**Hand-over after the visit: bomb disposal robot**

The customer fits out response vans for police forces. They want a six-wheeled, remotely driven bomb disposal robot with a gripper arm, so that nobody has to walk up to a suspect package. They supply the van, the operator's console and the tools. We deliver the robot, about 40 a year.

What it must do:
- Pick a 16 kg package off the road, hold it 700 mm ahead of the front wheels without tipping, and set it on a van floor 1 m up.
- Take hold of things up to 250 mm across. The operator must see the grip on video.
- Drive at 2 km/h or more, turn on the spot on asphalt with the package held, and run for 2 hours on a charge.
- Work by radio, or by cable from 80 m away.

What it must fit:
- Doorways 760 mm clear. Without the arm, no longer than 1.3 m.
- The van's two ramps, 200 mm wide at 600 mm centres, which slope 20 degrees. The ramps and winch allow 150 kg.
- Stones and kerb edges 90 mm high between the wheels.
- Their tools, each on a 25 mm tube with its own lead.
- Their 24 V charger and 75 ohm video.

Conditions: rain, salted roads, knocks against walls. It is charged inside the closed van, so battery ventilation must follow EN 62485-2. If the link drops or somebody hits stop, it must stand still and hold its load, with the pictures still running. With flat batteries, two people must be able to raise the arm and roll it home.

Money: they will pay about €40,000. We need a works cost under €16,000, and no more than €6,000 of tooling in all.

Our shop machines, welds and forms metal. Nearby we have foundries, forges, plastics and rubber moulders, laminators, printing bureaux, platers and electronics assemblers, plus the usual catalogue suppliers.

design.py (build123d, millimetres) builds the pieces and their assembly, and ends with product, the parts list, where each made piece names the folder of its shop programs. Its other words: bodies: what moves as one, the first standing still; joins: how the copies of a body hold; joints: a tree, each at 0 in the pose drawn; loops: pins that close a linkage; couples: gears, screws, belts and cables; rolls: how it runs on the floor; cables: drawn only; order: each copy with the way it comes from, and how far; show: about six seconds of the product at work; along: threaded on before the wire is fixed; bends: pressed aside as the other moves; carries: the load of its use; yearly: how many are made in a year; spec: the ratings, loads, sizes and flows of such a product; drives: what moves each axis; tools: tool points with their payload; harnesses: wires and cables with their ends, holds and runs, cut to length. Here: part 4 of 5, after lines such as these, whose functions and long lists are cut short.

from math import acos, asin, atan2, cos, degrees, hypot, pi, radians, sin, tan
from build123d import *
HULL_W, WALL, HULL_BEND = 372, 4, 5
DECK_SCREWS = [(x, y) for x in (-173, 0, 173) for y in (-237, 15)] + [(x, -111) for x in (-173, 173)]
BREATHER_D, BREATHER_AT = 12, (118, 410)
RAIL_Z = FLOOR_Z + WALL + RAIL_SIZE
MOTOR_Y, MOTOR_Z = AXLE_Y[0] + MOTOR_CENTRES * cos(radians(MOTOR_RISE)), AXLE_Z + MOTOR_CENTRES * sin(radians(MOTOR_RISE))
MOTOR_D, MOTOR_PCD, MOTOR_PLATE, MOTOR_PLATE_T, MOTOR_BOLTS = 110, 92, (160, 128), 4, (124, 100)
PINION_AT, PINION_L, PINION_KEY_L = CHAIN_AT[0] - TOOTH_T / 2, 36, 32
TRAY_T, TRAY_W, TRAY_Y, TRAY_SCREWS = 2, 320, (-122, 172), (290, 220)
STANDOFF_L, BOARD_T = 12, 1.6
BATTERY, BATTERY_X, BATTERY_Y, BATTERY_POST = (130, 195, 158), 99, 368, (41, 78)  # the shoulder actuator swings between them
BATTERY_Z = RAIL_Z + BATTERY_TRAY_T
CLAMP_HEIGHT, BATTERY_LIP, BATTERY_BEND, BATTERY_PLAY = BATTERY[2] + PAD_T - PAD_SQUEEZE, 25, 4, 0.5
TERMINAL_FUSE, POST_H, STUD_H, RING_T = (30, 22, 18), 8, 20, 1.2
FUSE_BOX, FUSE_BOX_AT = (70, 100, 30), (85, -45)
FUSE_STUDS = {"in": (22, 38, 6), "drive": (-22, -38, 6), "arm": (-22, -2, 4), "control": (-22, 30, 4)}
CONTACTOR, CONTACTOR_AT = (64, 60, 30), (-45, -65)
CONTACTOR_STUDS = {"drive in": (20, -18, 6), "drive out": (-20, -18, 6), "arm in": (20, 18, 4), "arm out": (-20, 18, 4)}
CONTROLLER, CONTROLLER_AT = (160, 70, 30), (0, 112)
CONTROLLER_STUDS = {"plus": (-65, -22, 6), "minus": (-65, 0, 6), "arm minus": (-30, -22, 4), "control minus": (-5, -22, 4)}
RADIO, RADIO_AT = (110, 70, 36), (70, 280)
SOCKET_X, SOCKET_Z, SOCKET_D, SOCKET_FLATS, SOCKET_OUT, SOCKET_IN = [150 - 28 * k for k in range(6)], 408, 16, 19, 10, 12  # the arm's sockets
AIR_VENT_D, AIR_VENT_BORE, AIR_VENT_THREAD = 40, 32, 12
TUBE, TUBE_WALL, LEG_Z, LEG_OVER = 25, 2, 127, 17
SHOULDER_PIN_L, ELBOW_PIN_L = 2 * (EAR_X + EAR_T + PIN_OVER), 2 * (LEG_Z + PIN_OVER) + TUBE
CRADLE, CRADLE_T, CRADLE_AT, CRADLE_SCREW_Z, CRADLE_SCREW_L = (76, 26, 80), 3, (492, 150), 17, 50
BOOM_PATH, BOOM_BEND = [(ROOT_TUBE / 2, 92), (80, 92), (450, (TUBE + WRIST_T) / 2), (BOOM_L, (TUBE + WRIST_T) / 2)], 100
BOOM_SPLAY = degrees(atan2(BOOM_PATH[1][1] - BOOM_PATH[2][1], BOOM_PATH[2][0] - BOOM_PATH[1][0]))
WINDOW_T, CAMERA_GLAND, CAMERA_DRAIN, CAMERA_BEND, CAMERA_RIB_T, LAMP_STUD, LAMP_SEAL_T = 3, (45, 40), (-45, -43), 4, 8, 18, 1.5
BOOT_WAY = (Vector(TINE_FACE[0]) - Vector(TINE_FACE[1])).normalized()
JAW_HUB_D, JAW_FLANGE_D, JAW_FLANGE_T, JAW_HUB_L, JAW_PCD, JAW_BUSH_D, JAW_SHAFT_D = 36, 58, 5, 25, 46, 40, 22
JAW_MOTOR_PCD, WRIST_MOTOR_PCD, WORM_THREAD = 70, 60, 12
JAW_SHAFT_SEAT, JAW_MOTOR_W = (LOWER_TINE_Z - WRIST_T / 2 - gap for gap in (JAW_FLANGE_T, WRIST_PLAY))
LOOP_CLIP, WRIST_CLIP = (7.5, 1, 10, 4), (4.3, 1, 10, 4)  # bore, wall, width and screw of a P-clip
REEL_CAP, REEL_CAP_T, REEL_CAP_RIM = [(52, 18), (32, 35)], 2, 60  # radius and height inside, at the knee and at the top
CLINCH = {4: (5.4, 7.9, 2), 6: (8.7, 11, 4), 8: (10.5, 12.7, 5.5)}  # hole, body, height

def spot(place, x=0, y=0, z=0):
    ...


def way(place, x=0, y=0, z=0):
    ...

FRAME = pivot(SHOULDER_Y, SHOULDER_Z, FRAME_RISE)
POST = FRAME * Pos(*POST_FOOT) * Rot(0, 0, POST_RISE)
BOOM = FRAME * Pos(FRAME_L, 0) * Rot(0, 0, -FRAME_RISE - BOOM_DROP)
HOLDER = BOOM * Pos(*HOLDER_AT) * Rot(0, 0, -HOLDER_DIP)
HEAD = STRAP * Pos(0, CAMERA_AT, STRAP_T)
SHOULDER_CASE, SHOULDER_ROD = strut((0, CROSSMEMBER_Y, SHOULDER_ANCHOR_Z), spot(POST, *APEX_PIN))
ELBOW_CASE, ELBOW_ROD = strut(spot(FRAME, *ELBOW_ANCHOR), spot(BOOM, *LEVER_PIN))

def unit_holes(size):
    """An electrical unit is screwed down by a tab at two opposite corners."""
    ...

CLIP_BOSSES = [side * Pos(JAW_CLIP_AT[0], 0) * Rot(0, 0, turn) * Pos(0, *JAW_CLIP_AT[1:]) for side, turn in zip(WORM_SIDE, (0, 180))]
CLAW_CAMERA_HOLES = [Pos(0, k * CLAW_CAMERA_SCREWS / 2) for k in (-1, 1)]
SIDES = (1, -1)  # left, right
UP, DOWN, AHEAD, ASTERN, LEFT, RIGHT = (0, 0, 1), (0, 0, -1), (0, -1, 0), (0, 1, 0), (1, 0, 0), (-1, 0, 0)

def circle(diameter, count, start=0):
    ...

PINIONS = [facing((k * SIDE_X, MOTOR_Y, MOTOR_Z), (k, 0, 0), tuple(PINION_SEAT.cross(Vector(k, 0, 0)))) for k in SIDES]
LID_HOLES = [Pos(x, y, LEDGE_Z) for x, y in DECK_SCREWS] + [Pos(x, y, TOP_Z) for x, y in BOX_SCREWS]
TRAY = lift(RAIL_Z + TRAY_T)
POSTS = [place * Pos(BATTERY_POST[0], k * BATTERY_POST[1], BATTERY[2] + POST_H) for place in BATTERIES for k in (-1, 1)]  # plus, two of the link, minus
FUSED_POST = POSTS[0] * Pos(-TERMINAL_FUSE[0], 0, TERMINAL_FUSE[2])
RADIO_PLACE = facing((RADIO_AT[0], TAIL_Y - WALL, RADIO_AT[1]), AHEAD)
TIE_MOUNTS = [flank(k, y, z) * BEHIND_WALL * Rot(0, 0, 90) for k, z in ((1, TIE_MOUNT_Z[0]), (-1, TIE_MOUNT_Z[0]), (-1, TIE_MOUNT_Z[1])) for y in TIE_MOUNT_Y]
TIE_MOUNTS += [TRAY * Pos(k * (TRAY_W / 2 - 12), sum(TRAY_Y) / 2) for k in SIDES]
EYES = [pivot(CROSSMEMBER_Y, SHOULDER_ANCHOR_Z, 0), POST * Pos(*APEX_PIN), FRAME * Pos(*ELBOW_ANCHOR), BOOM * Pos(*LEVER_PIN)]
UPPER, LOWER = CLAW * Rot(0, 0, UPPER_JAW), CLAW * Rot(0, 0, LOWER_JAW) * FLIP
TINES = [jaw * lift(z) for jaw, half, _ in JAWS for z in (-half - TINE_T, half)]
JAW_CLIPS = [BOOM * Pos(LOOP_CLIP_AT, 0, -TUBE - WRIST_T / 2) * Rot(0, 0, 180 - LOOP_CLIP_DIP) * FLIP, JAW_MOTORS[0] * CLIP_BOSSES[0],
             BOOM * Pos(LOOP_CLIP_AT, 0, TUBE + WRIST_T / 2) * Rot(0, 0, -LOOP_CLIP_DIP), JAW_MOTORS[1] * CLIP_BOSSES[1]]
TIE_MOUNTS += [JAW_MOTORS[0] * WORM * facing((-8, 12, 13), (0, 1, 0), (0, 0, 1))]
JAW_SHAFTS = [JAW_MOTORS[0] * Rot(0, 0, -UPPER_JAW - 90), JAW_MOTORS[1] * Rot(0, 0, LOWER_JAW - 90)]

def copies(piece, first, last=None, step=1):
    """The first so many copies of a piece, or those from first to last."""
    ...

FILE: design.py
def ones(*pieces, number=1):
    return [f"{piece}-{number}" for piece in pieces]


def made(material, finish, *names):
    return {name: {"folder": name.lower().replace(" ", "_"), "material": material, "finish": finish} for name in names}


def bought(name, material, finish, grams, *threads):
    return {"bought": name, "material": material, "finish": finish, "grams": grams, **({"threads": list(threads)} if threads else {})}


def thread(male, d, pitch, start, end):
    return {"male": male, "d": d, "pitch": pitch, "from": list(start), "to": list(end)}


def stud_threads(size, studs):
    return [thread(True, d, {4: 0.7, 6: 1}[d], (x, y, size[2] + POST_H), (x, y, size[2] + STUD_H)) for x, y, d in studs]


def put(what, side=None, travel=40, **more):
    return {"put": [what] if isinstance(what, str) else what, **({"from": list(side), "travel": travel} if side else {}), **more}


def put_sides(what, travel=40, first=LEFT):
    """The first half of the copies from one side, the rest from the other."""
    return [put(what[:len(what) // 2], first, travel), put(what[len(what) // 2:], [-v for v in first], travel)]


def group(name, *steps):
    return {"group": name, "steps": list(steps)}


def joined(how, piece, *others):
    return [[other, piece, how] for other in others]


def hinge(name, on, moves, place, **more):
    return {"name": name, "type": "hinge", "on": on, "moves": moves, "at": spot(place), "axis": list(RIGHT), **more}


def actuator_joints(name, on, case, rod, sizes):
    out = (rod.position - case.position).length - sizes[0]
    return [hinge(f"{name} actuator swing", on, f"{name} actuator", case),
            {"name": f"{name} actuator stroke", "type": "slide", "on": f"{name} actuator", "moves": f"{name} rod", "at": spot(case, sizes[3] - 10), "axis": way(case, 1),
             "range": [round(-out, 2), round(sizes[1] - out, 2)]}]


WHITE, BLACK = "white paint", "black paint"
SHEET, ALLOY, STEEL, MILD = "aluminium 5052-H32", "aluminium 6061-T6", "structural steel S355", "mild steel S235"
WHEEL = "pneumatic wheel 4.10/3.50-6, lug tread, two-part steel rim, 4 holes on 101.6"
DRIVE_MOTOR = "brushed gear motor 24 V 400 W, planetary 36:1, 83 rpm, 36 N m, with spring-applied brake and release lever"
IDLER = "idler sprocket 08B-1, 13 teeth, on a sealed ball bearing, bore 15"
JAW_MOTOR, WRIST_MOTOR = (f"sealed worm gear motor 24 V 35 W, {hand} hand, two stages, centres 40, 2.5 rpm, 40 N m, self-locking, with slip clutch at 60 N m, output potentiometer and M8 socket"
                          for hand in ("left", "right"))
SHOULDER_UNIT = "electric linear actuator 24 V, 6000 N, 19 mm/s, stroke 172, ball screw, mechanical wrap-spring no-back brake, end switches, potentiometer, hand crank"
ELBOW_UNIT = "electric linear actuator 24 V, 4500 N, 19 mm/s, stroke 187, ball screw, mechanical wrap-spring no-back brake, end switches, potentiometer"
FLOODLAMP = "halogen floodlamp 24 V 55 W, 196 x 98, M10 stud"
SLIP_RING = "capsule slip ring 8.4 mm, 4 ways, 1 A"
# Each of the arm's cables has its own coding to IEC 61076-2, so no plug goes into another's socket: socket, coding, plug, amps, and the pins in use
ARM_PLUGS = {"elbow": ("Elbow socket", "L", "M12 power 5", 16, (1, 2, 3, 4, 5)), "upper": ("Arm socket", "A", "M12 5", 4, (1, 2, 3, 4, 5)),
             "lower": ("Wrist socket", "B", "M12 5", 4, (1, 2, 3, 4, 5)), "amber": ("Amber socket", "T", "M12 power 4", 12, (1, 3)),
             "head": ("Head socket", "Y", "M12 8", 6, (5, 6, 7, 8, 1)), "claw": ("Video socket", "D", "M12 4", 4, (1, 2, 3))}
STANDARD = {
    "CLINCH M6": ["Clinch nut M6", "Cradle nut"], "CLINCH M4": ["Clinch nut M4"], "BEARING 6004": ["Bearing inner ring", "Bearing outer ring"], "DIN6799 9": ["E-clip"],
    "ISO7380 M3x6": ["Board screw"], "ISO7380 M4x8": ["Clip screw", "Tray screw"], "ISO7380 M4x10": ["Pillar screw", "Radio screw", "Gaiter screw"],
    "ISO7380 M4x12": ["Lid screw", "Unit screw", "Knob screw", "Cover screw"], "ISO4017 M6x16": ["Plate screw"], "ISO7089 M6": ["Plate washer"],
    "ISO7380 M6x16": ["Motor screw", "Foot screw", "Strap screw", "Jaw end screw"], "ISO7380 M6x25": ["Guard screw"], "ISO7380 M6x30": ["Centre guard screw"],
    "ISO7380 M6x35": ["Amber lamp screw"], "ISO7380 M8x16": ["End screw"], "ISO7380 M8x40": ["Stay screw"],
    "ISO7380 M5x16": ["Jaw motor screw"], "ISO7380 M3x10": ["Claw camera screw"], "ISO10642 M5x20": ["Wrist motor screw"], "ISO4762 M5x65": ["Reel screw"], "ISO4762 M6x45": ["Sprocket screw"], "ISO4762 M8x16": ["Crossmember screw"],
    "ISO4017 M8x30": ["Slide screw"], "ISO7089 M8": ["Slide washer", "Stay washer"], "ISO4762 M8x180": ["Clamp screw"], "ISO4017 M8x20": ["Nose bolt", "Wheel bolt", "Idler arm screw"], "ISO4017 M8x70": ["Wrist bolt"],
    "ISO10642 M4x10": ["Battery tray screw", "Jaw hub screw"], "ISO10642 M5x16": ["Jaw bar screw"], "ISO4026 M4x5": ["Holder screw"],
    "ISO7380 M5x10": ["Cap screw"], "ISO7380 M6x12": ["Loom screw"], "ISO7040 M8": ["Wrist nut"], "ISO7040 M16": ["Axle nut"], "ISO4032 M10": ["Lamp nut"], "ISO4035 M16": ["Thin nut"],
    "ISO7089 M16": ["Reel washer"], "ISO7040 M6": ["Terminal nut M6"], "ISO10511 M4": ["Terminal nut M4"]}
BLACKENED = ("Axle nut", "Wrist bolt", "Wrist nut", "Jaw bar screw", "Claw camera screw", "Holder screw", "Cover screw", "Sprocket screw")

PIECES = {
    **made(SHEET, WHITE, "Hull pan", "Left side", "Right side", "Box front", "Deck frame", "Top frame", "Shoulder ear", "Reel post", "Loom post", "Deck lid", "Box lid", "Reel flange", "Motor plate",
           "Chain cover", "Gaiter strip"),
    **made(SHEET, "aluminium", "Battery tray", "Battery stop", "Power tray", "Board shelf"),
    **made(SHEET, BLACK, "Camera box", "Camera rib", "Camera cover"),
    **made(ALLOY, WHITE, "Inner rail", "Axle boss", "Slide pad", "Nose bar", "Stay spacer"),
    **made(ALLOY, "aluminium", "Pillar", "Battery clamp", "Clamp spacer", "Camera riser", "Reel knob"),
    **made(ALLOY, BLACK, "Wheel hub", "Long sprocket spacer", "Short sprocket spacer", "Accessory tube", "Accessory cap"),
    **made(STEEL, WHITE, "Nose stay", "Front guard rail", "Rear guard rail", "Tail bumper", "Tether fairlead", "Guard foot"),
    **made(STEEL, BLACK, "Idler slide", "Idler arm", "Front idler post", "Rear idler post"),
    **made(STEEL, WHITE, "Crossmember", "Anchor lug", "Frame foot", "Frame leg", "Cross tube", "King post", "King brace", "Apex plate", "Elbow lug", "Tool cradle", "Shoulder boss"),
    **made(STEEL, BLACK, "Boom root", "Elbow boss", "Boom tube", "Crush sleeve", "Boom spine", "Boom tie", "Boom lever", "Holder bracket", "Accessory holder", "Sight tube", "Camera strap",
           "Wrist plate", "Upper drive tine", "Upper idler tine", "Lower drive tine", "Lower idler tine", "Upper jaw bar", "Lower jaw bar"),
    **made(MILD, "steel", "Bearing spacer"),
    **made("steel C45", "zinc steel", "Stub axle", "Shoulder pin", "Elbow pin", "Eye pin"),
    **made("steel C45", "blackened steel", "Jaw hub", "Reel spindle"),
    **made("phosphor bronze", "bronze", "Pivot bush", "Jaw bush", "Wrist bush"),
    **made("acetal (POM)", "black plastic", "Reel drum"),
    **made("rubber CR", "black rubber", "Gaiter", "Lid buffer"),
    **made("foam", "grey foam", "Deck gasket", "Box gasket", "Cap gasket", "Clamp pad"),
    **made("PA12", "white plastic", "Reel cap"),
    **made("acrylic", "clear", "Camera window"),
    **made("rubber CR", "#8795a0 rubber", "Tip boot"),
    **made("FR4", "green", "Arm driver board", "Decoder board"),
    **{name: {"bought": size, "finish": "blackened steel" if name in BLACKENED else "steel" if "BEARING" in size else "zinc steel"} for size, names in STANDARD.items() for name in names},
    "Clinch nut M8": bought("self-clinching nut M8", "steel", "zinc steel", 4, thread(False, 8, 1.25, (0, 0, CLINCH[8][2]), (0, 0, -0.9))),
    "Standoff": bought("brass spacer M3 x 12, tapped through", "brass", "brass", 2, thread(False, 3, 0.5, (0, 0, STANDOFF_L), (0, 0, 0))),
    "Reel nut": bought("brass spacer M5 x 35, tapped through", "brass", "nickel", 11, thread(False, 5, 0.8, (0, 0, REEL_CAP[1][1]), (0, 0, 0))),
    "Shoulder lock pin": bought("stainless spring pin ISO 8752, 6 x 40", "stainless spring steel", "steel", 5.4),
    "Elbow lock pin": bought("stainless spring pin ISO 8752, 5 x 24", "stainless spring steel", "steel", 2.2),
    "Lid spacer": bought("distance ring 4.3 x 7 x 3", "aluminium", "aluminium", 0.2),
    "Lamp washer": bought("large or penny washer ISO7093 M10, 30 x 2.5, zinc steel", "steel", "zinc steel", 12),
    "Lamp seal": bought("bonded sealing washer M10, 30 x 1.5, with EPDM lip", "stainless steel", "steel", 7),
    "Camera seal": bought("edge seal for 3 mm sheet with a closed-cell EPDM sponge bead, 950 long, mitred and bonded into a loop", "foam", "black rubber", 14),
    "End washer": bought("clamping washer DIN 6340, 8.4 x 23 x 4", "steel", "zinc steel", 11),
    "Jaw washer": bought("shaft end washer 6.4 x 30 x 2", "steel", "blackened steel", 10.6),
    "Drag washer": {**bought("wave washer 21 x 30 x 0.3, free height 3", "stainless spring steel", "steel", 0.9), "flexible": True},
    "Pinion key": bought("round-ended key 6 x 6 x 32", "steel", "steel", 8.7),
    "Jaw key": bought("round-ended key 6 x 6 x 22", "steel", "steel", 5.9),
    "Tube plug": bought("ribbed tube plug 25 x 25", "LDPE", "white plastic", 3),
    "Cable bush": bought("strain relief bush for a 2.6 mm cable and an 8 mm hole", "PA6", "black plastic", 0.5),
    "Crank port plug": bought("snap-in sealing plug for a 40 mm hole in a 4 mm wall", "LDPE", "white plastic", 5),
    "Brake port plug": bought("snap-in sealing plug for a 40 mm hole in a 2 mm wall", "LDPE", "white plastic", 4),
    "Air vent": bought("hooded enclosure vent M40 x 1.5 with insect mesh and sealing ring, 7 cm2 free, IP44", "PA6", "light grey plastic", 32,
                       thread(True, AIR_VENT_D, 1.5, (0, 0, 0), (0, 0, -AIR_VENT_THREAD))),
    "Vent nut": bought("gland nut M40 x 1.5", "PA6", "light grey plastic", 4, thread(False, AIR_VENT_D, 1.5, (0, 0, 0), (0, 0, 6))),
    "Charging cap": bought("push-on sealing cap for a 21 mm socket", "rubber EPDM", "black rubber", 4),
    "Breather drain": bought("breather drain M12 x 1.5, IP66", "PA6", "grey plastic", 2, thread(True, BREATHER_D, 1.5, (0, 0, 0), (0, 0, -WALL))),
    "Tie mount": bought("self-adhesive cable tie mount 19 x 19", "PA6", "white plastic", 1),
    "Lead clip": bought("self-adhesive cable clip 22 x 25, for 8 mm", "PA6", "grey plastic", 6),
    "Loom clamp": bought("rubber-lined P-clip DIN 3016, 17 x 15, for M6", "steel", "zinc steel", 14),
    "Camera gland": bought("cable gland M12 x 1.5, wide range", "PA6", "black plastic", 4, thread(True, 12, 1.5, (0, 0, 0), (0, 0, -8))),
    "Gland nut": bought("gland nut M12 x 1.5", "PA6", "black plastic", 1, thread(False, 12, 1.5, (0, 0, 0), (0, 0, 4))),
    **{socket: bought(f"M12 panel socket, {coding}-coded, {plug[-1]} pins, {amps} A, IP67, rear mount M16 x 1.5, with leads", "brass", "nickel", 24 if "power" in plug else 20,
                      thread(True, SOCKET_D, 1.5, (0, 0, -WALL), (0, 0, 6))) for socket, coding, plug, amps, _ in ARM_PLUGS.values()},
    "Socket nut": bought("lock nut M16 x 1.5, 19 across flats", "brass", "nickel", 2.8, thread(False, SOCKET_D, 1.5, (0, 0, 0), (0, 0, 3))),
    "Reel gland": bought("cable gland M12 x 1.5", "PA6", "grey plastic", 4, thread(True, 12, 1.5, (0, 0, 0), (0, 0, -8))),
    "Panel nut": bought("panel nut M22 x 1", "brass", "nickel", 10, thread(False, 22, 1, (0, 0, 0), (0, 0, 5))),
    "Rim": bought(WHEEL, "steel", WHITE, 1050),
    "Tyre": bought(WHEEL, "rubber", "black rubber", 1450),
    "Sprocket": bought("plate sprocket 08B-1, 26 teeth, bore 52, 4 holes on 66", "steel", "blackened steel", 340),
    "Pinion": bought("sprocket 08B-1, 12 teeth, bore 20, keyway 6", "steel", "blackened steel", 195),
    "Idler sprocket": bought(IDLER, "steel", "blackened steel", 95),
    "Idler inner ring": bought(IDLER, "steel", "steel", 11),
    "Axle chain": bought("roller chain 08B-1, simplex, 84 pitches", "steel", "blackened steel", 740),
    "Motor chain": bought("roller chain 08B-1, simplex, 52 pitches", "steel", "blackened steel", 458),
    "Drive motor": bought(DRIVE_MOTOR, "steel", BLACK, 5900, *[thread(False, 6, 1, spot(p), spot(p, z=-15)) for p in circle(MOTOR_PCD, 4)]),
    "Drive motor shaft": bought(DRIVE_MOTOR, "steel", "steel", 290, thread(False, 8, 1.25, (0, 0, PINION_AT + PINION_L - 0.5), (0, 0, PINION_AT + PINION_L - 16.5))),
    **{name: bought(unit, "steel", BLACK, 1080, *[thread(False, 5, 0.8, spot(p, z=mouth), spot(p, z=mouth - k * WORM_THREAD)) for p in circle(pcd, 4)],
                    thread(False, 4, 0.7, spot(boss), spot(boss, z=-8)))
       for name, unit, pcd, mouth, k, boss in (("Jaw motor", JAW_MOTOR, JAW_MOTOR_PCD, JAW_MOTOR_W, 1, CLIP_BOSSES[0]), ("Wrist motor", WRIST_MOTOR, WRIST_MOTOR_PCD, 0, -1, CLIP_BOSSES[1]))},
    **{name: bought(unit, "steel", "steel", 170, thread(False, 6, 1, (0, 0, JAW_HUB_L - 0.5), (0, 0, JAW_HUB_L - 16.5)))
       for name, unit in (("Jaw motor shaft", JAW_MOTOR), ("Wrist motor shaft", WRIST_MOTOR))},
    **{name: bought(f"nylon P-clip for {clip[0]} mm, 10 wide, M4", "PA6", "#e6d9b8 plastic", 0.5) for name, clip in (("Loop clip", LOOP_CLIP), ("Wrist lead clip", WRIST_CLIP))},
    "Shoulder actuator": bought(SHOULDER_UNIT, "steel", WHITE, 2650),
    "Shoulder actuator rod": bought(SHOULDER_UNIT, "steel", "chrome", 650),
    "Elbow actuator": bought(ELBOW_UNIT, "steel", WHITE, 2700),
    "Elbow actuator rod": bought(ELBOW_UNIT, "steel", "chrome", 750),
    "Battery": bought("sealed lead-acid battery 12 V 35 Ah, size U1, M6 studs", "ABS", "dark grey plastic", 11000,
                      *stud_threads(BATTERY, [(BATTERY_POST[0], k * BATTERY_POST[1], 6) for k in SIDES])),
    "Terminal fuse": bought("battery terminal fuse 58 V 60 A, on its holder, M6", "copper", "red plastic", 60,
                            *stud_threads((0, 0, TERMINAL_FUSE[2] - POST_H), [(-TERMINAL_FUSE[0], 0, 6)])),
    "Fuse box": bought("battery fuse box 32 V, ways of 50 A, 15 A and 7.5 A", "PA6", "black plastic", 200, *stud_threads(FUSE_BOX, FUSE_STUDS.values())),
    "Contactor": bought("two-pole contactor 100 A, coil 24 V 6 W", "PA6", "black plastic", 380, *stud_threads(CONTACTOR, CONTACTOR_STUDS.values())),
    "Drive controller": bought("two-channel motor controller 24 V, 25 A, limit set to 33 A, with a 30 A fuse a channel and brake outputs fused 2 A", "aluminium", "aluminium", 520,
                               *stud_threads(CONTROLLER, CONTROLLER_STUDS.values())),
    "Radio unit": bought("radio unit for commands and video, two switched video inputs, 12 V 4 W", "aluminium", "aluminium", 320, *[thread(False, 4, 0.7, (x, y, 0), (x, y, 6)) for x, y in unit_holes(RADIO)]),
    "Stop button": bought("emergency stop button 22 mm, 40 mm head, one piece, 1 NC, 24 V 5 A", "PA6", "red plastic", 45, thread(True, 22, 1, (0, 0, 0), (0, 0, -16))),
    "Key switch": bought("key switch 22 mm, one piece, off, on and sprung start, 24 V 10 A", "zinc", "chrome", 70, thread(True, 22, 1, (0, 0, 0), (0, 0, -16))),
    "Charging socket": bought("two-pole charging socket 22 mm, 30 V 10 A", "zinc", "nickel", 45, thread(True, 22, 1, (0, 0, 0), (0, 0, -16))),
    "Aerial": bought("whip aerial 640 on a barrel spring, M16 side mount", "stainless steel", "stainless steel", 480, thread(True, 16, 2, (0, 0, 0), (-15, 0, 0))),
    "Camera": bought("video camera 12 V 2 W with lens, 1/4-20 foot", "aluminium", BLACK, 220, thread(False, 6.35, 1.27, (0, 0, 0), (0, 0, 8))),
    "Claw camera": bought("sealed miniature video camera 12 V 1 W, 150 degree lens, two M3 holes, with lead", "aluminium", BLACK, 9,
                          *[thread(False, 3, 0.5, spot(p), spot(p, z=5)) for p in CLAW_CAMERA_HOLES]),
    "Camera screw": bought("socket cap screw 1/4-20 x 1 1/2", "steel", "blackened steel", 11, thread(True, 6.35, 1.27, (0, 0, 0), (0, 0, -38.1))),
    "Cradle screw": bought("wing screw DIN 316, M6 x 50", "steel", "blackened steel", 18, thread(True, 6, 1, (0, 0, 0), (0, 0, -CRADLE_SCREW_L))),
    "Floodlamp": bought(FLOODLAMP, "steel", "dark grey paint", 520, thread(True, 10, 1.5, (0, 0, 0), (0, 0, -LAMP_STUD))),
    "Floodlamp lens": bought(FLOODLAMP, "glass", "#b4bcb4 plastic", 260),
    "Amber lamp": bought("amber signal lamp 24 V 2 W, base with M6 brass insert", "PC", "#f08a4b plastic", 35, thread(False, 6, 1, (0, 0, 0), (0, 0, 12))),
    "Tether": bought("tether cable, two screened pairs, 2.6 across, coil of 100 m", "PVC", "#3a3226 plastic", 950),
    "Slip ring": bought(SLIP_RING, "PA6", "black plastic", 3),
    "Slip ring rotor": bought(SLIP_RING, "PA6", "black plastic", 1)}

BANKS = ("left", "right")
WHEELS = [f"{bank} {axle} wheel" for bank in BANKS for axle in ("front", "middle", "rear")]
SPROCKETS = [copies("Sprocket", 5 * b + first, 5 * b + last) for b in (0, 1) for first, last in ((1, 2), (3, 4), (5, 5))]
IDLER_WHEELS = [f"{bank} {end} idler" for bank in BANKS for end in ("front", "rear")]
IDLER_POSTS = [f"{end} idler post-{n}" for n in (1, 2) for end in ("Front", "Rear")]
IDLER_CARRIERS = [f"Idler {kind}-{n}" for n in (1, 2) for kind in ("slide", "arm")]
IDLER_SCREWS = [copies(screw, 2 * n - 1, 2 * n) for n in (1, 2) for screw in ("Slide screw", "Idler arm screw")]
ARM_SOCKETS = ones(*(socket for socket, *_ in ARM_PLUGS.values()))
CLAW_CLIPS = {copy: clip for piece, clip in (("Loop clip", LOOP_CLIP), ("Wrist lead clip", WRIST_CLIP)) for copy in copies(piece, 2)}


def hub_stack(n):
    """What is stacked on hub n (from 0), in order, and the screws through it."""
    bank, (*outer, inner) = n // 3, SPROCKETS[n]
    spacer = f"Short sprocket spacer-{n - bank + 1}" if outer else f"Long sprocket spacer-{bank + 1}"
    return [*outer, spacer, inner], copies("Sprocket screw", 4 * n + 1, 4 * n + 4)


def hub_steps(n):
    (out, inward), (stack, screws) = ((LEFT, RIGHT), (RIGHT, LEFT))[n // 3], hub_stack(n)
    bearings = [ones("Bearing inner ring", "Bearing outer ring", number=2 * n + k) for k in (1, 2)]
    return [put(f"Stub axle-{n + 1}", out, 60),
            group(f"hub {n + 1}", put(f"Wheel hub-{n + 1}"), put(bearings[0], inward), put(f"Bearing spacer-{n + 1}", out, 110), put(bearings[1], out),
                  *[put(ring, inward, 60) for ring in stack], put(screws, inward, 70)),
            put(f"@hub {n + 1}", out, 150), put(f"Axle nut-{n + 1}", out)]


def idler_steps(n, out):
    return [group(f"tensioner {n}", put(IDLER_CARRIERS[n - 1]), put(IDLER_POSTS[n - 1], out), put(ones("Idler inner ring", "Idler sprocket", number=n), out),
                  put(f"End washer-{n + 4}", out), put(f"End screw-{n + 4}", out)),
            put(f"@tensioner {n}", out, 140), put(copies("Slide washer", 2 * n - 1, 2 * n), out), put(IDLER_SCREWS[n - 1], out)]


def motor_steps(n, out):
    return [group(f"drive {n}", put(ones("Drive motor", "Drive motor shaft", number=n)), put(f"Motor plate-{n}", out, 50), put(copies("Motor screw", 4 * n - 3, 4 * n), out),
                  put(f"Pinion key-{n}", way(PINIONS[n - 1], y=1), 15), put(f"Pinion-{n}", out), put(f"End washer-{n}", out), put(f"End screw-{n}", out)),
            put(f"@drive {n}", out, 200), put(copies("Plate washer", 4 * n - 3, 4 * n), out), put(copies("Plate screw", 4 * n - 3, 4 * n), out)]


def eye_steps(n):
    return [put(f"Eye pin-{n}", LEFT, 45), put(f"E-clip-{n}", way(EYES[n - 1], -1), 16)]


def pivot_steps(joint, length, n, lock_from):
    return [put(f"{joint} pin-1", LEFT, length + 10), put(f"{joint} lock pin-1", lock_from, 50), put(f"End washer-{n}", LEFT, 15), put(f"End screw-{n}", LEFT, 20)]


BODIES = {
    "hull": ["Hull pan-1"],
    **{name: ones("Wheel hub", "Rim", "Tyre", number=n + 1) + copies("Bearing outer ring", 2 * n + 1, 2 * n + 2) + copies("Wheel bolt", 4 * n + 1, 4 * n + 4) + sum(hub_stack(n), [])
       for n, name in enumerate(WHEELS)},
    **{f"{bank} pinion": ones("Drive motor shaft", "Pinion key", "Pinion", "End washer", "End screw", number=n) for n, bank in enumerate(BANKS, 1)},
    **{name: [f"Idler sprocket-{n}"] for n, name in enumerate(IDLER_WHEELS, 1)},
    "frame": ones("Frame foot", "Cross tube", "King post", "King brace", "Tool cradle", "Cradle nut", "Cradle screw", "Elbow pin", "Elbow lock pin") + copies("Tube plug", 3) + ones("End washer", "End screw", number=4)
    + [c for piece in ("Frame leg", "Apex plate", "Elbow lug", "Shoulder boss", "Pivot bush") for c in copies(piece, 2)] + copies("Eye pin", 2, 3) + copies("E-clip", 2, 3),
    "boom": ones("Boom root", "Boom spine", "Boom tie", "Holder bracket", "Accessory holder", "Sight tube", "Accessory tube", "Camera strap", "Camera box", "Camera cover", "Camera window",
                 "Camera gland", "Gland nut", "Camera riser", "Camera", "Camera screw", "Floodlamp", "Floodlamp lens", "Lamp washer", "Lamp nut", "Amber lamp", "Amber lamp screw",
                 "Camera seal", "Lamp seal", "Lead clip", "Wrist plate", "Wrist bush", "Wrist motor")
    + [c for piece in ("Elbow boss", "Boom tube", "Boom lever", "Accessory cap", "Holder screw", "Strap screw", "Camera rib", "Wrist bolt", "Wrist nut") for c in copies(piece, 2)]
    + copies("Pivot bush", 3, 4) + ones("Eye pin", "E-clip", "Breather drain", number=4) + copies("Cover screw", 4) + copies("Clinch nut M6", 21, 22)
    + copies("Wrist motor screw", 4) + ones("Loop clip", "Clip screw") + copies("Wrist lead clip", 2) + copies("Clip screw", 3, 4) + copies("Crush sleeve", 4),
    **{f"{jaw.lower()} jaw": ones(f"{jaw} drive tine", f"{jaw} idler tine", f"{jaw} jaw bar") + copies("Tip boot", 2 * n - 1, 2 * n)
       + ones("Jaw key", "Jaw hub", "Jaw bush", "Jaw washer", "Jaw end screw", number=n)
       + copies("Jaw hub screw", 4 * n - 3, 4 * n) + copies("Jaw bar screw", 4 * n - 3, 4 * n) + riders for n, jaw, riders in (
           (1, "Upper", ["Jaw motor shaft-1"]),
           (2, "Lower", ones("Wrist motor shaft", "Jaw motor", "Claw camera") + ["Loop clip-2", "Clip screw-2", "Tie mount-12"] + copies("Jaw motor screw", 4) + copies("Claw camera screw", 2)))},
    "shoulder actuator": ["Shoulder actuator-1"], "shoulder rod": ["Shoulder actuator rod-1"],
    "elbow actuator": ["Elbow actuator-1"], "elbow rod": ["Elbow actuator rod-1"],
    "reel": ones("Reel drum", "Reel knob", "Knob screw", "Tether", "Cable bush", "Slip ring rotor", "Reel cap", "Cap gasket") + copies("Reel flange", 2)
    + copies("Reel screw", 3) + copies("Reel nut", 3) + copies("Cap screw", 3)}

# All welds are TIG, made in jigs. Threads without a locking nut take medium thread-locker, pivots are greased, and the motor plates get a bead of sealant.
# The tether's joints are sleeved one by one, and the reel's spindle is potted round its leads.
JOINS = [
    *joined("weld", "Hull pan-1", "Left side-1", "Right side-1", *copies("Inner rail", 2), "Deck frame-1", "Top frame-1"),
    *[join for n, side in enumerate(("Left side-1", "Right side-1"), 1) for join in joined("weld", f"Inner rail-{n}", *copies("Axle boss", 3 * n - 2, 3 * n))
      + joined("weld", side, *copies("Axle boss", 3 * n - 2, 3 * n), f"Slide pad-{n}", f"Chain cover-{n}")],
    *[[post, carrier, "weld"] for post, carrier in zip(IDLER_POSTS, IDLER_CARRIERS)],
    *[join for side in ("Left side-1", "Right side-1") for join in joined("weld", side, "Box front-1", "Deck frame-1", "Top frame-1")],
    *joined("weld", "Box front-1", "Deck frame-1", "Top frame-1"),
    *joined("weld", "Top frame-1", *copies("Shoulder ear", 2), "Reel post-1", "Loom post-1"),
    *joined("weld", "Front guard rail-1", "Guard foot-1", "Guard foot-4"),
    *joined("weld", "Rear guard rail-1", "Guard foot-2", "Guard foot-3"), *joined("weld", "Rear guard rail-2", "Guard foot-5", "Guard foot-6"),
    *joined("weld", "Tail bumper-1", *copies("Guard foot", 7, 8), "Tether fairlead-1"),
    *joined("weld", "Crossmember-1", *copies("Anchor lug", 2)),
    *joined("weld", "Frame foot-1", *copies("Frame leg", 2), *copies("Shoulder boss", 2), "King post-1"),
    *joined("weld", "Cross tube-1", *copies("Frame leg", 2), *copies("Elbow lug", 2), "King brace-1"),
    *joined("weld", "King post-1", "King brace-1", *copies("Apex plate", 2)), *joined("weld", "King brace-1", *copies("Apex plate", 2)),
    *joined("weld", "Frame leg-2", "Tool cradle-1"),
    *joined("weld", "Boom root-1", *copies("Elbow boss", 2), *copies("Boom tube", 2), "Boom spine-1"),
    *joined("weld", "Boom tie-1", *copies("Boom tube", 2), "Boom spine-1"),
    *joined("weld", "Boom tube-1", *copies("Crush sleeve", 2)), *joined("weld", "Boom tube-2", *copies("Crush sleeve", 3, 4)),
    *joined("weld", "Boom spine-1", *copies("Boom lever", 2), "Camera strap-1"),
    *joined("weld", "Holder bracket-1", *copies("Boom tube", 2), "Accessory holder-1"), *joined("weld", "Accessory holder-1", "Sight tube-1"),
    *joined("press", "Left side-1", *copies("Clinch nut M6", 10), *copies("Clinch nut M8", 4)),
    *joined("press", "Right side-1", *copies("Clinch nut M6", 11, 20), *copies("Clinch nut M8", 5, 8)),
    ["Crank port plug-1", "Right side-1", "snap"], ["Brake port plug-1", "Deck lid-1", "snap"], ["Charging cap-1", "Charging socket-1", "press"],
    *joined("press", "Hull pan-1", *copies("Clinch nut M8", 9, 11), *copies("Clinch nut M6", 23, 26)), *joined("press", "Box lid-1", *copies("Clinch nut M4", 7, 12)),
    *joined("press", "Inner rail-2", *copies("Clinch nut M8", 12, 13)), *joined("press", "Inner rail-1", *copies("Clinch nut M8", 14, 15)),
    *joined("press", "Battery tray-1", "Clinch nut M8-16"), *joined("press", "Power tray-1", *copies("Clinch nut M4", 6)),
    *joined("press", "Camera box-1", *copies("Clinch nut M6", 21, 22)), *joined("weld", "Camera box-1", *copies("Camera rib", 2)),
    *[[f"Bearing outer ring-{n}", f"Wheel hub-{(n + 1) // 2}", "press"] for n in range(1, 13)],
    *[[f"Pivot bush-{n}", boss, "press"] for n, boss in enumerate(copies("Shoulder boss", 2) + copies("Elbow boss", 2), 1)],
    *[[f"Tube plug-{n}", tube, "press"] for n, tube in enumerate((*copies("Frame leg", 2), "King post-1"), 1)],
    ["Jaw bush-1", "Upper idler tine-1", "press"], ["Jaw bush-2", "Lower idler tine-1", "press"], ["Wrist bush-1", "Wrist plate-1", "press"], ["Cable bush-1", "Reel flange-2", "press"],
    ["Shoulder lock pin-1", "Shoulder pin-1", "press"], ["Elbow lock pin-1", "Elbow pin-1", "press"], ["Cradle nut-1", "Tool cradle-1", "press"],
    ["Clamp pad-1", "Battery clamp-1", "glue"], ["Lid buffer-1", "Box lid-1", "glue"], ["Lead clip-1", "Boom tube-1", "glue"],
    *[[f"Tip boot-{n}", tine, "glue"] for n, tine in enumerate(ones("Upper drive tine", "Upper idler tine", "Lower drive tine", "Lower idler tine"), 1)],
    *joined("glue", "Accessory tube-1", *copies("Accessory cap", 2)), ["Camera window-1", "Camera box-1", "glue"], ["Slip ring-1", "Reel spindle-1", "glue"],
    *joined("glue", "Left side-1", *copies("Tie mount", 3)), *joined("glue", "Right side-1", *copies("Tie mount", 4, 9)), *joined("glue", "Power tray-1", *copies("Tie mount", 10, 11)),
    ["Tie mount-12", "Jaw motor-1", "glue"], ["Camera seal-1", "Camera box-1", "glue"], ["Cap gasket-1", "Reel cap-1", "glue"]]

FRAME_UP, FRAME_DOWN, BOOM_UP, BOOM_ON = way(FRAME, y=1), way(FRAME, y=-1), way(BOOM, y=1), way(BOOM, 1)
HEAD_UP, HEAD_DOWN, HEAD_BACK = way(HEAD, z=1), way(HEAD, z=-1), way(HEAD, y=1)
ORDER = [
    # hull
    put("Hull pan-1"), put(copies("Clinch nut M8", 9, 11), ASTERN, 10), put(copies("Clinch nut M6", 23, 26), AHEAD, 10),
    group("left rail", put("Inner rail-1"), put(copies("Clinch nut M8", 14, 15), DOWN, 10), put(copies("Axle boss", 3), LEFT)), put("@left rail", LEFT, 80),
    group("right rail", put("Inner rail-2"), put(copies("Clinch nut M8", 12, 13), DOWN, 10), put(copies("Axle boss", 4, 6), RIGHT)), put("@right rail", RIGHT, 80),
    group("left wall", put("Left side-1"), put(copies("Clinch nut M6", 10) + copies("Clinch nut M8", 4), RIGHT, 10), put(ones("Slide pad", "Chain cover"), LEFT)),
    put("@left wall", LEFT),
    group("right wall", put("Right side-1"), put(copies("Clinch nut M6", 11, 20) + copies("Clinch nut M8", 5, 8), LEFT, 10), put(ones("Slide pad", "Chain cover", number=2), RIGHT)),
    put("@right wall", RIGHT),
    put("Deck frame-1", path=[[0, 10, 0], [0, 0, 140]]), put("Box front-1", UP, 140), put("Top frame-1", UP), put(copies("Shoulder ear", 2) + ones("Reel post", "Loom post"), UP),
    # steel weldments
    group("crossmember", put("Crossmember-1"), put(copies("Anchor lug", 2), UP, 50)),
    group("front guard", put("Front guard rail-1"), put(["Guard foot-1", "Guard foot-4"], ASTERN)),
    group("left guard", put("Rear guard rail-1"), put(copies("Guard foot", 2, 3), RIGHT)),
    group("right guard", put("Rear guard rail-2"), put(copies("Guard foot", 5, 6), LEFT)),
    group("bumper", put("Tail bumper-1"), put(copies("Guard foot", 7, 8), AHEAD), put("Tether fairlead-1", UP)),
    group("cradle", put("Tool cradle-1"), put("Cradle nut-1", path=[way(FRAME, -10), way(FRAME, y=-30)])),
    group("frame", put("Frame foot-1"), *put_sides(copies("Shoulder boss", 2), first=RIGHT), put(copies("Frame leg", 2), way(FRAME, 1)), put("Cross tube-1", FRAME_UP),
          put("King post-1", FRAME_UP), put("King brace-1", way(FRAME, 1, 0.3)), *put_sides(copies("Apex plate", 2), first=RIGHT),
          put(copies("Elbow lug", 2), FRAME_DOWN), put("@cradle", FRAME_DOWN), *put_sides(copies("Pivot bush", 2), first=RIGHT),
          put(copies("Tube plug", 2) + ["Cradle screw-1"], way(FRAME, 1)), put("Tube plug-3", way(POST, 1))),
    *[group(f"{bank} tube", put(f"Boom tube-{n}"), put(copies("Crush sleeve", 2 * n - 1, 2 * n), LEFT)) for n, bank in enumerate(BANKS, 1)],
    group("boom", put("Boom root-1"), *put_sides(copies("Elbow boss", 2), first=RIGHT), put("Boom spine-1", BOOM_ON), *put_sides(copies("Boom lever", 2), first=RIGHT),
          put("Boom tie-1", BOOM_ON), put("@left tube", BOOM_UP), put("@right tube", BOOM_UP), put("Holder bracket-1", BOOM_UP, 60), put("Accessory holder-1", BOOM_UP), put("Sight tube-1", RIGHT),
          put("Camera strap-1", BOOM_UP), *put_sides(copies("Pivot bush", 3, 4), first=RIGHT)),
    # running gear
    *[step for n in range(6) for step in hub_steps(n)],
    # electrics
    group("power tray", put("Power tray-1"), put(copies("Clinch nut M4", 6), DOWN, 10), put(ones("Fuse box", "Contactor", "Drive controller"), UP), put(copies("Unit screw", 6), UP),
          put(copies("Pillar", 4) + copies("Tie mount", 10, 11), UP), put(copies("Pillar screw", 4), DOWN)),
    put("@power tray", path=[[0, 0, 5], [0, 260, 0], [0, 0, 330]]), put(copies("Tray screw", 4), UP),
    # the units' nuts go on here, and are taken off and tightened as each lug arrives
    put(copies("Terminal nut M6", 6, 11) + copies("Terminal nut M4", 6), UP, 30),
    *motor_steps(1, LEFT), *motor_steps(2, RIGHT),
    *[step for n, out in enumerate((LEFT, LEFT, RIGHT, RIGHT), 1) for step in idler_steps(n, out)],
    put(copies("Motor chain", 2) + copies("Axle chain", 4), in_place="opened"),
    group("shelf", put("Board shelf-1"), put(copies("Standoff", 10), UP), put(copies("Board screw", 10), DOWN)),
    put("@shelf", path=[[0, 0, 5], [0, 60, 0], [0, 0, 200]]), put(copies("Pillar screw", 5, 8), UP),
    put(ones("Arm driver board", "Decoder board"), path=[[0, 0, 10], [0, 60, 0], [0, 0, 180]]), put(copies("Board screw", 11, 20), path=[[0, 0, 50], [0, 60, 0], [0, 0, 100]]),
    put("Radio unit-1", path=[[0, -110, 0], [0, 0, 260]]), put(copies("Radio screw", 2), ASTERN),
    put(ones("Stop button", "Key switch", "Charging socket"), ASTERN, 50), put(copies("Panel nut", 3), path=[[0, -140, 0], [20, 0, 0], [0, 0, 100]]),
    put(ones("Charging cap", "Air vent"), ASTERN), put("Vent nut-1", path=[[0, -140, 0], [0, 0, 300]]),
    *[step for n, socket in enumerate(ARM_SOCKETS, 1) for step in (put(socket, path=[[0, -140, 0], [-40, 0, 0], [0, 0, 100]]), put(f"Socket nut-{n}", ASTERN))],
    put(copies("Breather drain", 2), DOWN, 15), put("Breather drain-3", AHEAD), put("Crank port plug-1", RIGHT),
    put("Reel gland-1", UP), put(copies("Tie mount", 3), path=[[-40, 0, 0], [0, 0, 100]]), put(copies("Tie mount", 4, 9), path=[[40, 0, 0], [0, 0, 100]]),
    put("@crossmember", UP, 330), put(copies("Crossmember screw", 4), UP, 50),
    group("battery tray", put("Battery tray-1"), put("Clinch nut M8-16", DOWN, 10)),
    put("@battery tray", turn={"at": [-BATTERY_X - BATTERY[0] / 2, BATTERY_Y, BATTERY_Z + BATTERY_BEND], "axis": list(AHEAD), "angle": 25}, path=[[19, 0, 50], [0, -18, 0], [0, 0, 270]]),
    put(copies("Battery tray screw", 4), UP),
    group("clamp", put("Battery clamp-1"), put("Clamp pad-1", DOWN)),
    *[put(what, path=[[0, 0, 45], [0, -10, 0], [0, 0, 280]]) for what in ("Battery stop-1", copies("Battery", 2))],
    put("Clamp spacer-1", UP, 270), put("@clamp", UP, 120), put("Clamp screw-1", UP, 190),
    put(ones("Shoulder actuator", "Shoulder actuator rod"), UP, 240),
    put("Eye pin-1", path=[[80, 0, 0], [0, 0, 180]]), put("E-clip-1", path=[[0, 20, 0], [-110, 0, 0], [0, 0, 180]]),
    put("Aerial-1", LEFT), put("Thin nut-1", path=[[-40, 0, 0], [0, -40, 0], [0, 0, 80]]),
    put("Terminal fuse-1", UP, 100), put("Terminal nut M6-1", UP, 100), put(copies("Terminal nut M6", 2, 5), UP, 100),
    # reel and deck
    put("Reel spindle-1", RIGHT), put("Thin nut-2", LEFT, 20),
    group("reel", put("Reel drum-1"), *put_sides(copies("Reel flange", 2)), put(copies("Reel screw", 3), LEFT, 70), put(copies("Reel nut", 3), RIGHT),
          put("Knob screw-1", LEFT, 20), put(ones("Reel knob", "Cable bush"), RIGHT), put("Tether-1", in_place="wound")),
    put("@reel", RIGHT, 90), put("Drag washer-1", RIGHT), put("Reel washer-1", RIGHT), put("Thin nut-3", RIGHT), put(ones("Slip ring", "Slip ring rotor"), RIGHT),
    group("reel cap", put("Reel cap-1"), put("Cap gasket-1", LEFT)), put("@reel cap", RIGHT, 60), put(copies("Cap screw", 3), RIGHT),
    put("Deck gasket-1", UP), put(copies("Lid spacer", len(DECK_SCREWS)), UP), put("Deck lid-1", UP), put(copies("Lid screw", len(DECK_SCREWS)), UP), put("Brake port plug-1", UP),

    put("Box gasket-1", UP, 380), put(copies("Lid spacer", len(DECK_SCREWS) + 1, len(LID_HOLES)), UP),
    group("box lid", put("Box lid-1"), put(copies("Clinch nut M4", 7, 12), DOWN, 10), put(["Lid buffer-1", "Air vent-2"], UP), put("Vent nut-2", DOWN)),
    put("@box lid", UP, 380), put("Gaiter-1", way(SHOULDER_CASE, 1), 420),
    *[put(f"Gaiter strip-{n}", path=[[12 * k, 0, 0], [0, 0, 40], [120 * k, 0, 0]]) for n, k in enumerate(SIDES, 1)], put(copies("Gaiter screw", 6), UP),
    put(copies("Lid screw", len(DECK_SCREWS) + 1, len(LID_HOLES)), UP),
    # guard rails
    put("Nose bar-1", AHEAD), put(copies("Nose bolt", 2), AHEAD), put("@front guard", path=[[0, -20, 0], [0, 0, 20], [0, -620, 0]]), put(copies("Guard screw", 4), AHEAD),
    put("Stay washer-1", AHEAD), put("Stay spacer-1", AHEAD), put("Nose stay-1", AHEAD), put(ones("Stay screw", "Centre guard screw"), AHEAD, 50),
    *put_sides(["@left guard", "@right guard"]), *put_sides(copies("Foot screw", 12)), put("@bumper", ASTERN), put(copies("Foot screw", 13, 16), ASTERN),
    # arm
    put("Loom clamp-1", RIGHT), put("Loom screw-1", RIGHT),
    put("@frame", UP, 60), *pivot_steps("Shoulder", SHOULDER_PIN_L, 3, ASTERN), *eye_steps(2),
    put(ones("Elbow actuator", "Elbow actuator rod"), way(ELBOW_CASE, 1), 500), *eye_steps(3),
    put("@boom", BOOM_UP, 160), *pivot_steps("Elbow", ELBOW_PIN_L, 4, FRAME_UP), *eye_steps(4),
    group("upper drive", put("Upper drive tine-1"), put("Jaw hub-1", LEFT), put(copies("Jaw hub screw", 4), LEFT)),
    group("lower drive", put("Lower drive tine-1"), put("Jaw hub-2", LEFT), put(copies("Jaw hub screw", 5, 8), LEFT)),
    group("upper idler", put("Upper idler tine-1"), put("Jaw bush-1", LEFT)),
    group("lower idler", put("Lower idler tine-1"), put("Jaw bush-2", LEFT), put("Claw camera-1", RIGHT), put(copies("Claw camera screw", 2), LEFT)),
    group("claw", put("Wrist plate-1"), put("Wrist bush-1", RIGHT), put(ones("Wrist motor", "Wrist motor shaft"), RIGHT), put(copies("Wrist motor screw", 4), LEFT),
          put(ones("Jaw motor", "Jaw motor shaft"), LEFT), put("Tie mount-12", way(TIE_MOUNTS[11], z=1)),
          *[put(f"Jaw key-{n}", way(p, y=1), 10) for n, p in enumerate(JAW_SHAFTS, 1)],
          put("@lower drive", RIGHT), put("Lower jaw bar-1", LEFT), put(copies("Jaw bar screw", 6, 8, 2), RIGHT), put("@lower idler", LEFT), put(copies("Jaw bar screw", 5, 7, 2), LEFT),
          put(copies("Jaw motor screw", 4), LEFT),
          put("@upper drive", LEFT), put("Upper jaw bar-1", way(UPPER, 1), 60), put(copies("Jaw bar screw", 2, 4, 2), LEFT), put("@upper idler", RIGHT),
          put(copies("Jaw bar screw", 1, 3, 2), RIGHT), *put_sides(copies("Jaw washer", 2)), *put_sides(copies("Jaw end screw", 2)),
          *[put(f"Tip boot-{n}", way(p, *BOOT_WAY), 70) for n, p in enumerate(TINES, 1)]),
    put("@claw", BOOM_ON, 110), put(copies("Wrist bolt", 2), LEFT, 80), put(copies("Wrist nut", 2), RIGHT),
    *[put(copy, way(p, z=1)) for n, (clip, p) in enumerate(zip(CLAW_CLIPS, JAW_CLIPS), 1) for copy in (clip, f"Clip screw-{n}")],
    put("Accessory tube-1", way(HOLDER, 1), 190), put(copies("Holder screw", 2), way(HOLDER, y=1)), put("Accessory cap-1", way(HOLDER, -1)), put("Accessory cap-2", way(HOLDER, 1)),
    group("camera box", put("Camera box-1"), put(copies("Clinch nut M6", 21, 22), HEAD_UP, 10), put(copies("Camera rib", 2), HEAD_UP, 130),
          put("Camera seal-1", in_place="wound"), put("Breather drain-4", HEAD_DOWN),
          put("Camera window-1", HEAD_BACK, 15), put("Camera gland-1", HEAD_DOWN), put("Gland nut-1", HEAD_UP, 130)),
    put("@camera box", HEAD_UP), put(copies("Strap screw", 2), HEAD_DOWN, 20), put("Camera riser-1", HEAD_UP, 120), put("Camera-1", HEAD_UP, 100), put("Camera screw-1", HEAD_DOWN, 45),
    group("lamp", put("Camera cover-1"), put("Lamp seal-1", HEAD_UP), put(ones("Floodlamp", "Floodlamp lens"), HEAD_UP), put("Lamp washer-1", HEAD_DOWN), put("Lamp nut-1", HEAD_DOWN)),
    put("@lamp", HEAD_UP, 130), *put_sides(copies("Cover screw", 4), 15), put("Amber lamp-1", BOOM_UP), put(ones("Amber lamp screw", "Lead clip"), way(BOOM, y=-1)),
    # wheels
    *[put(ones("Rim", "Tyre", number=n + 1), (LEFT, RIGHT)[n // 3], 100) for n in range(6)], *put_sides(copies("Wheel bolt", 24), 60)]

# Supply rails
#   24 V battery: two 12 V 35 Ah in series, through a 60 A fuse on the plus stud to the fuse box.
#   24 V drive, 50 A fuse, contactor pole 1: drive controller; behind its 30 A fuses 22 A to each motor, 33 A for seconds, and behind 2 A fuses 0.5 A to each brake.
#   24 V arm, 15 A fuse, contactor pole 2: arm driver board, which keeps the sum under 14 A; shoulder 10.7 A and elbow 8 A at rated thrust; behind a 5 A fuse, 2 A each to wrist and jaw motor.
#   5 V 1 A from the arm driver board: its processor, and the potentiometers of both actuators and both worm motors.
#   24 V control, 7.5 A fuse, key switch: decoder board; behind a 4 A fuse the floodlamp, 2.3 A; behind a PTC each the amber lamp, 0.1 A, and stop button, latch and contactor's coil, 0.25 A.
#   12 V 1 A from the decoder board: the radio unit, and behind a PTC each both cameras. 5 V 1 A: processor and line driver.
#   Charging socket: 4 A through a 5 A fuse and a blocking diode.
# The stop button drops the contactor, and so does the processor when the link is lost or an arm joint moves unbidden: the drives lose power, the wheels' brakes close, and the video stays on.
# After the stop button the latch stays open until the key is turned to start, and the processor then waits for all commands to be at rest.
# The arm needs no brake wires: the actuators' no-back brakes let the motor turn the screw either way and never the load, and the worms lock themselves.
# The jaw motor closes up to the current that the operator sets, and its worm then keeps that squeeze whatever the wrist does.

def stud(copy, size, at, studs, name, out):
    x, y, d = studs[name]
    return {"on": copy, "by": f"ring M{d}", "at": spot(TRAY, at[0] + x, at[1] + y, size[2] + POST_H), "out": list(out), "row": list(UP)}


def fuse(name, out):
    return stud("Fuse box-1", FUSE_BOX, FUSE_BOX_AT, FUSE_STUDS, name, out)


def contactor(name, out):
    return stud("Contactor-1", CONTACTOR, CONTACTOR_AT, CONTACTOR_STUDS, name, out)


def controller(name, out):
    return stud("Drive controller-1", CONTROLLER, CONTROLLER_AT, CONTROLLER_STUDS, name, out)


def battery_post(copy, place, out):
    return {"on": copy, "by": "ring M6", "at": spot(place), "out": list(out), "row": list(UP)}


def port(copy, by, at, out, row=None, **more):
    return {"on": copy, "by": by, "at": list(at), "out": list(out), **({"row": list(row)} if row else {}), **more}


def driver(ref, **more):
    return {"board": "Arm driver board-1", "ref": ref, **more}


def decoder(ref, **more):
    return {"board": "Decoder board-1", "ref": ref, **more}


def wall_ties(first, radius):
    return {name: {"tie": f"Tie mount-{n}", "at": spot(TIE_MOUNTS[n - 1], z=5.2 + radius), "along": list(ASTERN)} for n, name in enumerate(("front", "middle", "rear"), first)}


def leg_tie(x):
    return {"tie": "Frame leg-1", "at": spot(FRAME, x, TUBE / 2 + 9, -LEG_Z), "along": way(FRAME, 1)}


def boom_tie(x):
    splay = tan(radians(BOOM_SPLAY)) * (x < BOOM_PATH[2][0])
    return {"tie": "Boom tube-1", "at": spot(BOOM, x, TUBE / 2 + 5.5, (x - BOOM_PATH[2][0]) * splay - BOOM_PATH[2][1]), "along": way(BOOM, 1, 0, splay)}


def lead(name, after, first, second, via, *wires, holds=None, cover=None):
    """A harness between two ends; each wire is net, pin, pin, size and amps."""
    return {"name": name, "after": after, "ends": {"a": first, "b": second}, "holds": holds or {}, "runs": [covered(cover, "a", *via, "b") if cover else ["a", *via, "b"]],
            "wires": [[net, f"a.{a}", f"b.{b}", size, amps] for net, a, b, size, amps in wires]}


def socket_pins(name):
    return zip(ARM_PLUGS[name][-1], ARM_CABLES[name][2])


def position_cores(motor):
    return [("+5V", "red", 0.01), (f"{motor}_AT", "white", 0.01), ("GND", "black", 0.01)]


def covered(cover, *via, **more):
    return {"via": list(via), "cover": cover, **more}


HEAVY_RED, HEAVY_BLACK = "16 mm2 flex red", "16 mm2 flex black"
COAX = {"kind": "coax RG179 75 ohm", "d": 2.6}
ARM_LINK = ("ARM_TX", "ARM_RX", "ARM_ENABLE", "GND")
PANEL_NETS = ("VBAT", "+24V", "STOP_24V", "STOP", "CHARGE", "GND", "START")
TETHER_WIRES = [(net, n, n, "AWG28 grey", 0.05) for n, net in enumerate(("LINE_A", "LINE_B", "VIDEO", "GND"), 1)]
TRAY_IN, BOARDS_IN, HULL_FULL, FUSE_ON, ARM_ON, CAMERA_IN = "Tray screw-1", "Board screw-20", "Thin nut-1", "Terminal nut M6-1", "Clip screw-4", "Camera screw-1"
CONTROLLER_Z = RAIL_Z + TRAY_T + CONTROLLER[2] / 2
ALONG_WALL = ["front", 116, "middle", 116, "rear"]
WRIST_LOOP = ((676, -45, -34), (660, -100, -36), (605, -122, -42), (562, -80, -50), (580, -25, -56), (645, -4, -56))  # a round loop that follows the whole swing of the wrist
SERVICE_PLUG = {"by": "SB50", "at": [0, BATTERY_Y + BATTERY_POST[1], BATTERY_Z + BATTERY[2] + 14], "row": list(ASTERN), "body": "hull"}
# One jacketed cable from each socket in the tail: its kind, its diameter, and net, colour and amps of each core
ARM_CABLES = {
    "elbow": ("2x2.5 + 3x0.34 PUR robot cable", 8, [("ELBOW_A", "brown 2.5 mm2", 8), ("ELBOW_B", "blue 2.5 mm2", 8), *[(n, f"{c} 0.34 mm2", a) for n, c, a in position_cores("ELBOW")]]),
    **{jaw.lower(): ("2x0.34 + 3x0.14 PUR robot cable", 4.2, [(f"{jaw}_A", "brown 0.34 mm2", 2), (f"{jaw}_B", "blue 0.34 mm2", 2), *[(n, f"{c} 0.14 mm2", a) for n, c, a in position_cores(jaw)]])
       for jaw in ("UPPER", "LOWER")},
    "amber": ("2x0.5 PUR robot cable", 4, [("AMBER_24V", "brown", 0.1), ("AMBER", "blue", 0.1)]),
    "head": ("4x0.5 + 75 ohm video core, screened PUR robot cable", 6.5, [("LAMP_24V", "brown", 2.3), ("LAMP", "blue", 2.3), ("HEAD_12V", "red", 0.2), ("GND", "black", 0.2), ("HEAD_VIDEO", "white", 0.02)]),
    "claw": ("2x0.14 + 75 ohm video core, screened PUR robot cable", 3.2, [("CLAW_12V", "red", 0.1), ("GND", "black", 0.1), ("CLAW_VIDEO", "white", 0.02)])}
# Inside the hull: the plug, pin and wire that each socket's pins lead to
POSITION_WIRES = [[(f"positions.{3 * k + pin}", "AWG24") for pin in (1, 2, 3)] for k in range(3)]
SOCKET_WIRES = {
    "elbow": [("elbow drive.1", "AWG14 flex"), ("elbow drive.2", "AWG14 flex"), *POSITION_WIRES[0]],
    "upper": [("claw drive.2", "0.5 mm2 flex"), ("claw drive.1", "0.5 mm2 flex"), *POSITION_WIRES[1]],
    "lower": [("claw drive.4", "0.5 mm2 flex"), ("claw drive.3", "0.5 mm2 flex"), *POSITION_WIRES[2]],
    **{name: [(f"lights.{pin}", "0.5 mm2 flex") for pin in pins] for name, pins in (("amber", (3, 4)), ("head", (1, 2, 5, 6)), ("claw", (7, 8)))}}

HARNESSES = [
    # the service plug in the link between the batteries is pulled before a spanner comes near their studs
    lead("Left link", FUSE_ON, battery_post("Battery-1", POSTS[1], RIGHT), {**SERVICE_PLUG, "out": list(LEFT), "mates": "Right link.b"}, [100], ("MID", 1, 1, HEAVY_BLACK, 50)),
    lead("Right link", FUSE_ON, battery_post("Battery-2", POSTS[2], LEFT), {**SERVICE_PLUG, "out": list(RIGHT), "mates": "Left link.b"}, [100], ("MID", 1, 1, HEAVY_BLACK, 50)),
    lead("Battery plus", FUSE_ON, battery_post("Terminal fuse-1", FUSED_POST, AHEAD), fuse("in", ASTERN), [335, [118, 220, 335], [128, 140, 275]], ("VBAT", 1, 1, HEAVY_RED, 50)),
    lead("Battery minus", FUSE_ON, battery_post("Battery-2", POSTS[3], AHEAD), controller("minus", RIGHT), [275, [-140, 225, 330], [-145, 150, 262], [-118, 114, 238]], ("GND", 1, 1, HEAVY_BLACK, 50)),
    lead("Drive feed", TRAY_IN, fuse("drive", RIGHT), contactor("drive in", LEFT), [68], ("DRIVE_FUSED", 1, 1, HEAVY_RED, 45)),
    lead("Drive supply", TRAY_IN, contactor("drive out", RIGHT), controller("plus", AHEAD), [205, [-116, -52, 238], [-85, 20, 236]], ("DRIVE", 1, 1, HEAVY_RED, 45)),
    lead("Arm feed", TRAY_IN, fuse("arm", RIGHT), contactor("arm in", LEFT), [68], ("ARM_FUSED", 1, 1, "2.5 mm2 flex red", 14)),
    *[lead(f"{bank.title()} motor", "Idler arm screw-4",
           port("Drive controller-1", "ferrule", (k * CONTROLLER[0] / 2, CONTROLLER_AT[1], CONTROLLER_Z), (k, 0, 0), ASTERN, pitch=8),
           port(f"Drive motor-{n}", "lead", (k * 115, round(MOTOR_Y + 50, 1), round(MOTOR_Z, 1)), ASTERN, LEFT, pitch=5.5),
           [135, [k * 135, 95, 210], "tray", 180, [k * 138, -62, 240]],
           (f"M{n}A", 1, 1, "6 mm2 flex red", 22), (f"M{n}B", 2, 2, "6 mm2 flex black", 22),
           (f"BRAKE{n}", 3, 3, "0.5 mm2 flex white", 0.5), (f"BRAKE{n}_RETURN", 4, 4, "0.5 mm2 flex white", 0.5),
           holds={"tray": {"tie": f"Tie mount-{n + 9}", "at": spot(TIE_MOUNTS[n + 8], z=10), "along": list(AHEAD)}}, cover="braid") for n, (k, bank) in enumerate(zip(SIDES, BANKS), 1)],
    {"name": "Arm supply", "after": BOARDS_IN,
     "ends": {"board": driver("J1"), "plus": contactor("arm out", ASTERN), "minus": controller("arm minus", AHEAD)},
     "holds": {"fork": {"at": [40, 50, 300], "along": list(DOWN)}},
     "runs": [["board", 145, [44, 64, 400], [42, 48, 355], "fork"], ["fork", 170, [0, 25, 255], "plus"], ["fork", 130, [0, 45, 245], "minus"]],
     "wires": [["ARM", "board.2", "plus.1", "2.5 mm2 flex red", 14], ["GND", "board.1", "minus.1", "2.5 mm2 flex black", 14]]},
    {"name": "Control supply", "after": BOARDS_IN,
     "ends": {"board": decoder("J1"), "plus": fuse("control", RIGHT), "minus": controller("control minus", AHEAD)},
     "holds": {"fork": {"at": [-48, 52, 300], "along": list(DOWN)}},
     "runs": [["board", 115, [-50, 63, 375], [-49, 50, 345], "fork"], ["fork", 150, [-10, 10, 268], "plus"], ["fork", 100, [-20, 55, 255], "minus"]],
     "wires": [["VBAT", "board.1", "plus.1", "1 mm2 flex red", 4], ["GND", "board.2", "minus.1", "1 mm2 flex black", 4]]},
    lead("Contactor coil", BOARDS_IN, decoder("J3"), port("Contactor-1", "spade 4.8", (CONTACTOR_AT[0], CONTACTOR_AT[1] + CONTACTOR[1] / 2, CONTROLLER_Z), ASTERN, LEFT, pitch=10),
         [240, [-68, 63, 368], [-66, 50, 320], [-50, 20, 220]], ("RUN", 1, 1, "AWG22 orange", 0.25), ("COIL", 2, 2, "AWG22 blue", 0.25)),
    lead("Drive signals", BOARDS_IN, decoder("J4"), port("Drive controller-1", "JST XH 3", (-48, CONTROLLER_AT[1] - CONTROLLER[1] / 2, CONTROLLER_Z), AHEAD, LEFT),
         [220, [-84, 63, 368], [-80, 50, 320], [-52, 48, 235]], ("GND", 1, 1, "AWG24 black", 0.02), ("PWM_L", 2, 2, "AWG24 yellow", 0.01), ("PWM_R", 3, 3, "AWG24 green", 0.01), cover="twisted"),
    lead("Arm link", BOARDS_IN, decoder("J5"), driver("J5"), [80, [-29, 118, 378]],
         *[(net, n, n, f"AWG26 {colour}", 0.01) for n, (net, colour) in enumerate(zip(ARM_LINK, ("yellow", "green", "orange", "black")), 1)]),
    lead("Radio", "Tie mount-6", decoder("J7"), port("Radio unit-1", "JST XH 5", spot(RADIO_PLACE, -RADIO[0] / 2, 0, RADIO[2] / 2), RIGHT, UP),
         [80, [-160, 150, 380], *ALONG_WALL, 300, [-150, 495, 345], [-60, 535, 285]],
         *[(net, n, n, f"AWG24 {colour}", amps) for n, (net, colour, amps) in enumerate(
             (("+12V", "red", 0.35), ("GND", "black", 0.35), ("RADIO_TX", "yellow", 0.01), ("RADIO_RX", "green", 0.01), ("VIDEO", "white", 0.02)), 1)],
         holds=wall_ties(4, 2.4), cover="braid"),
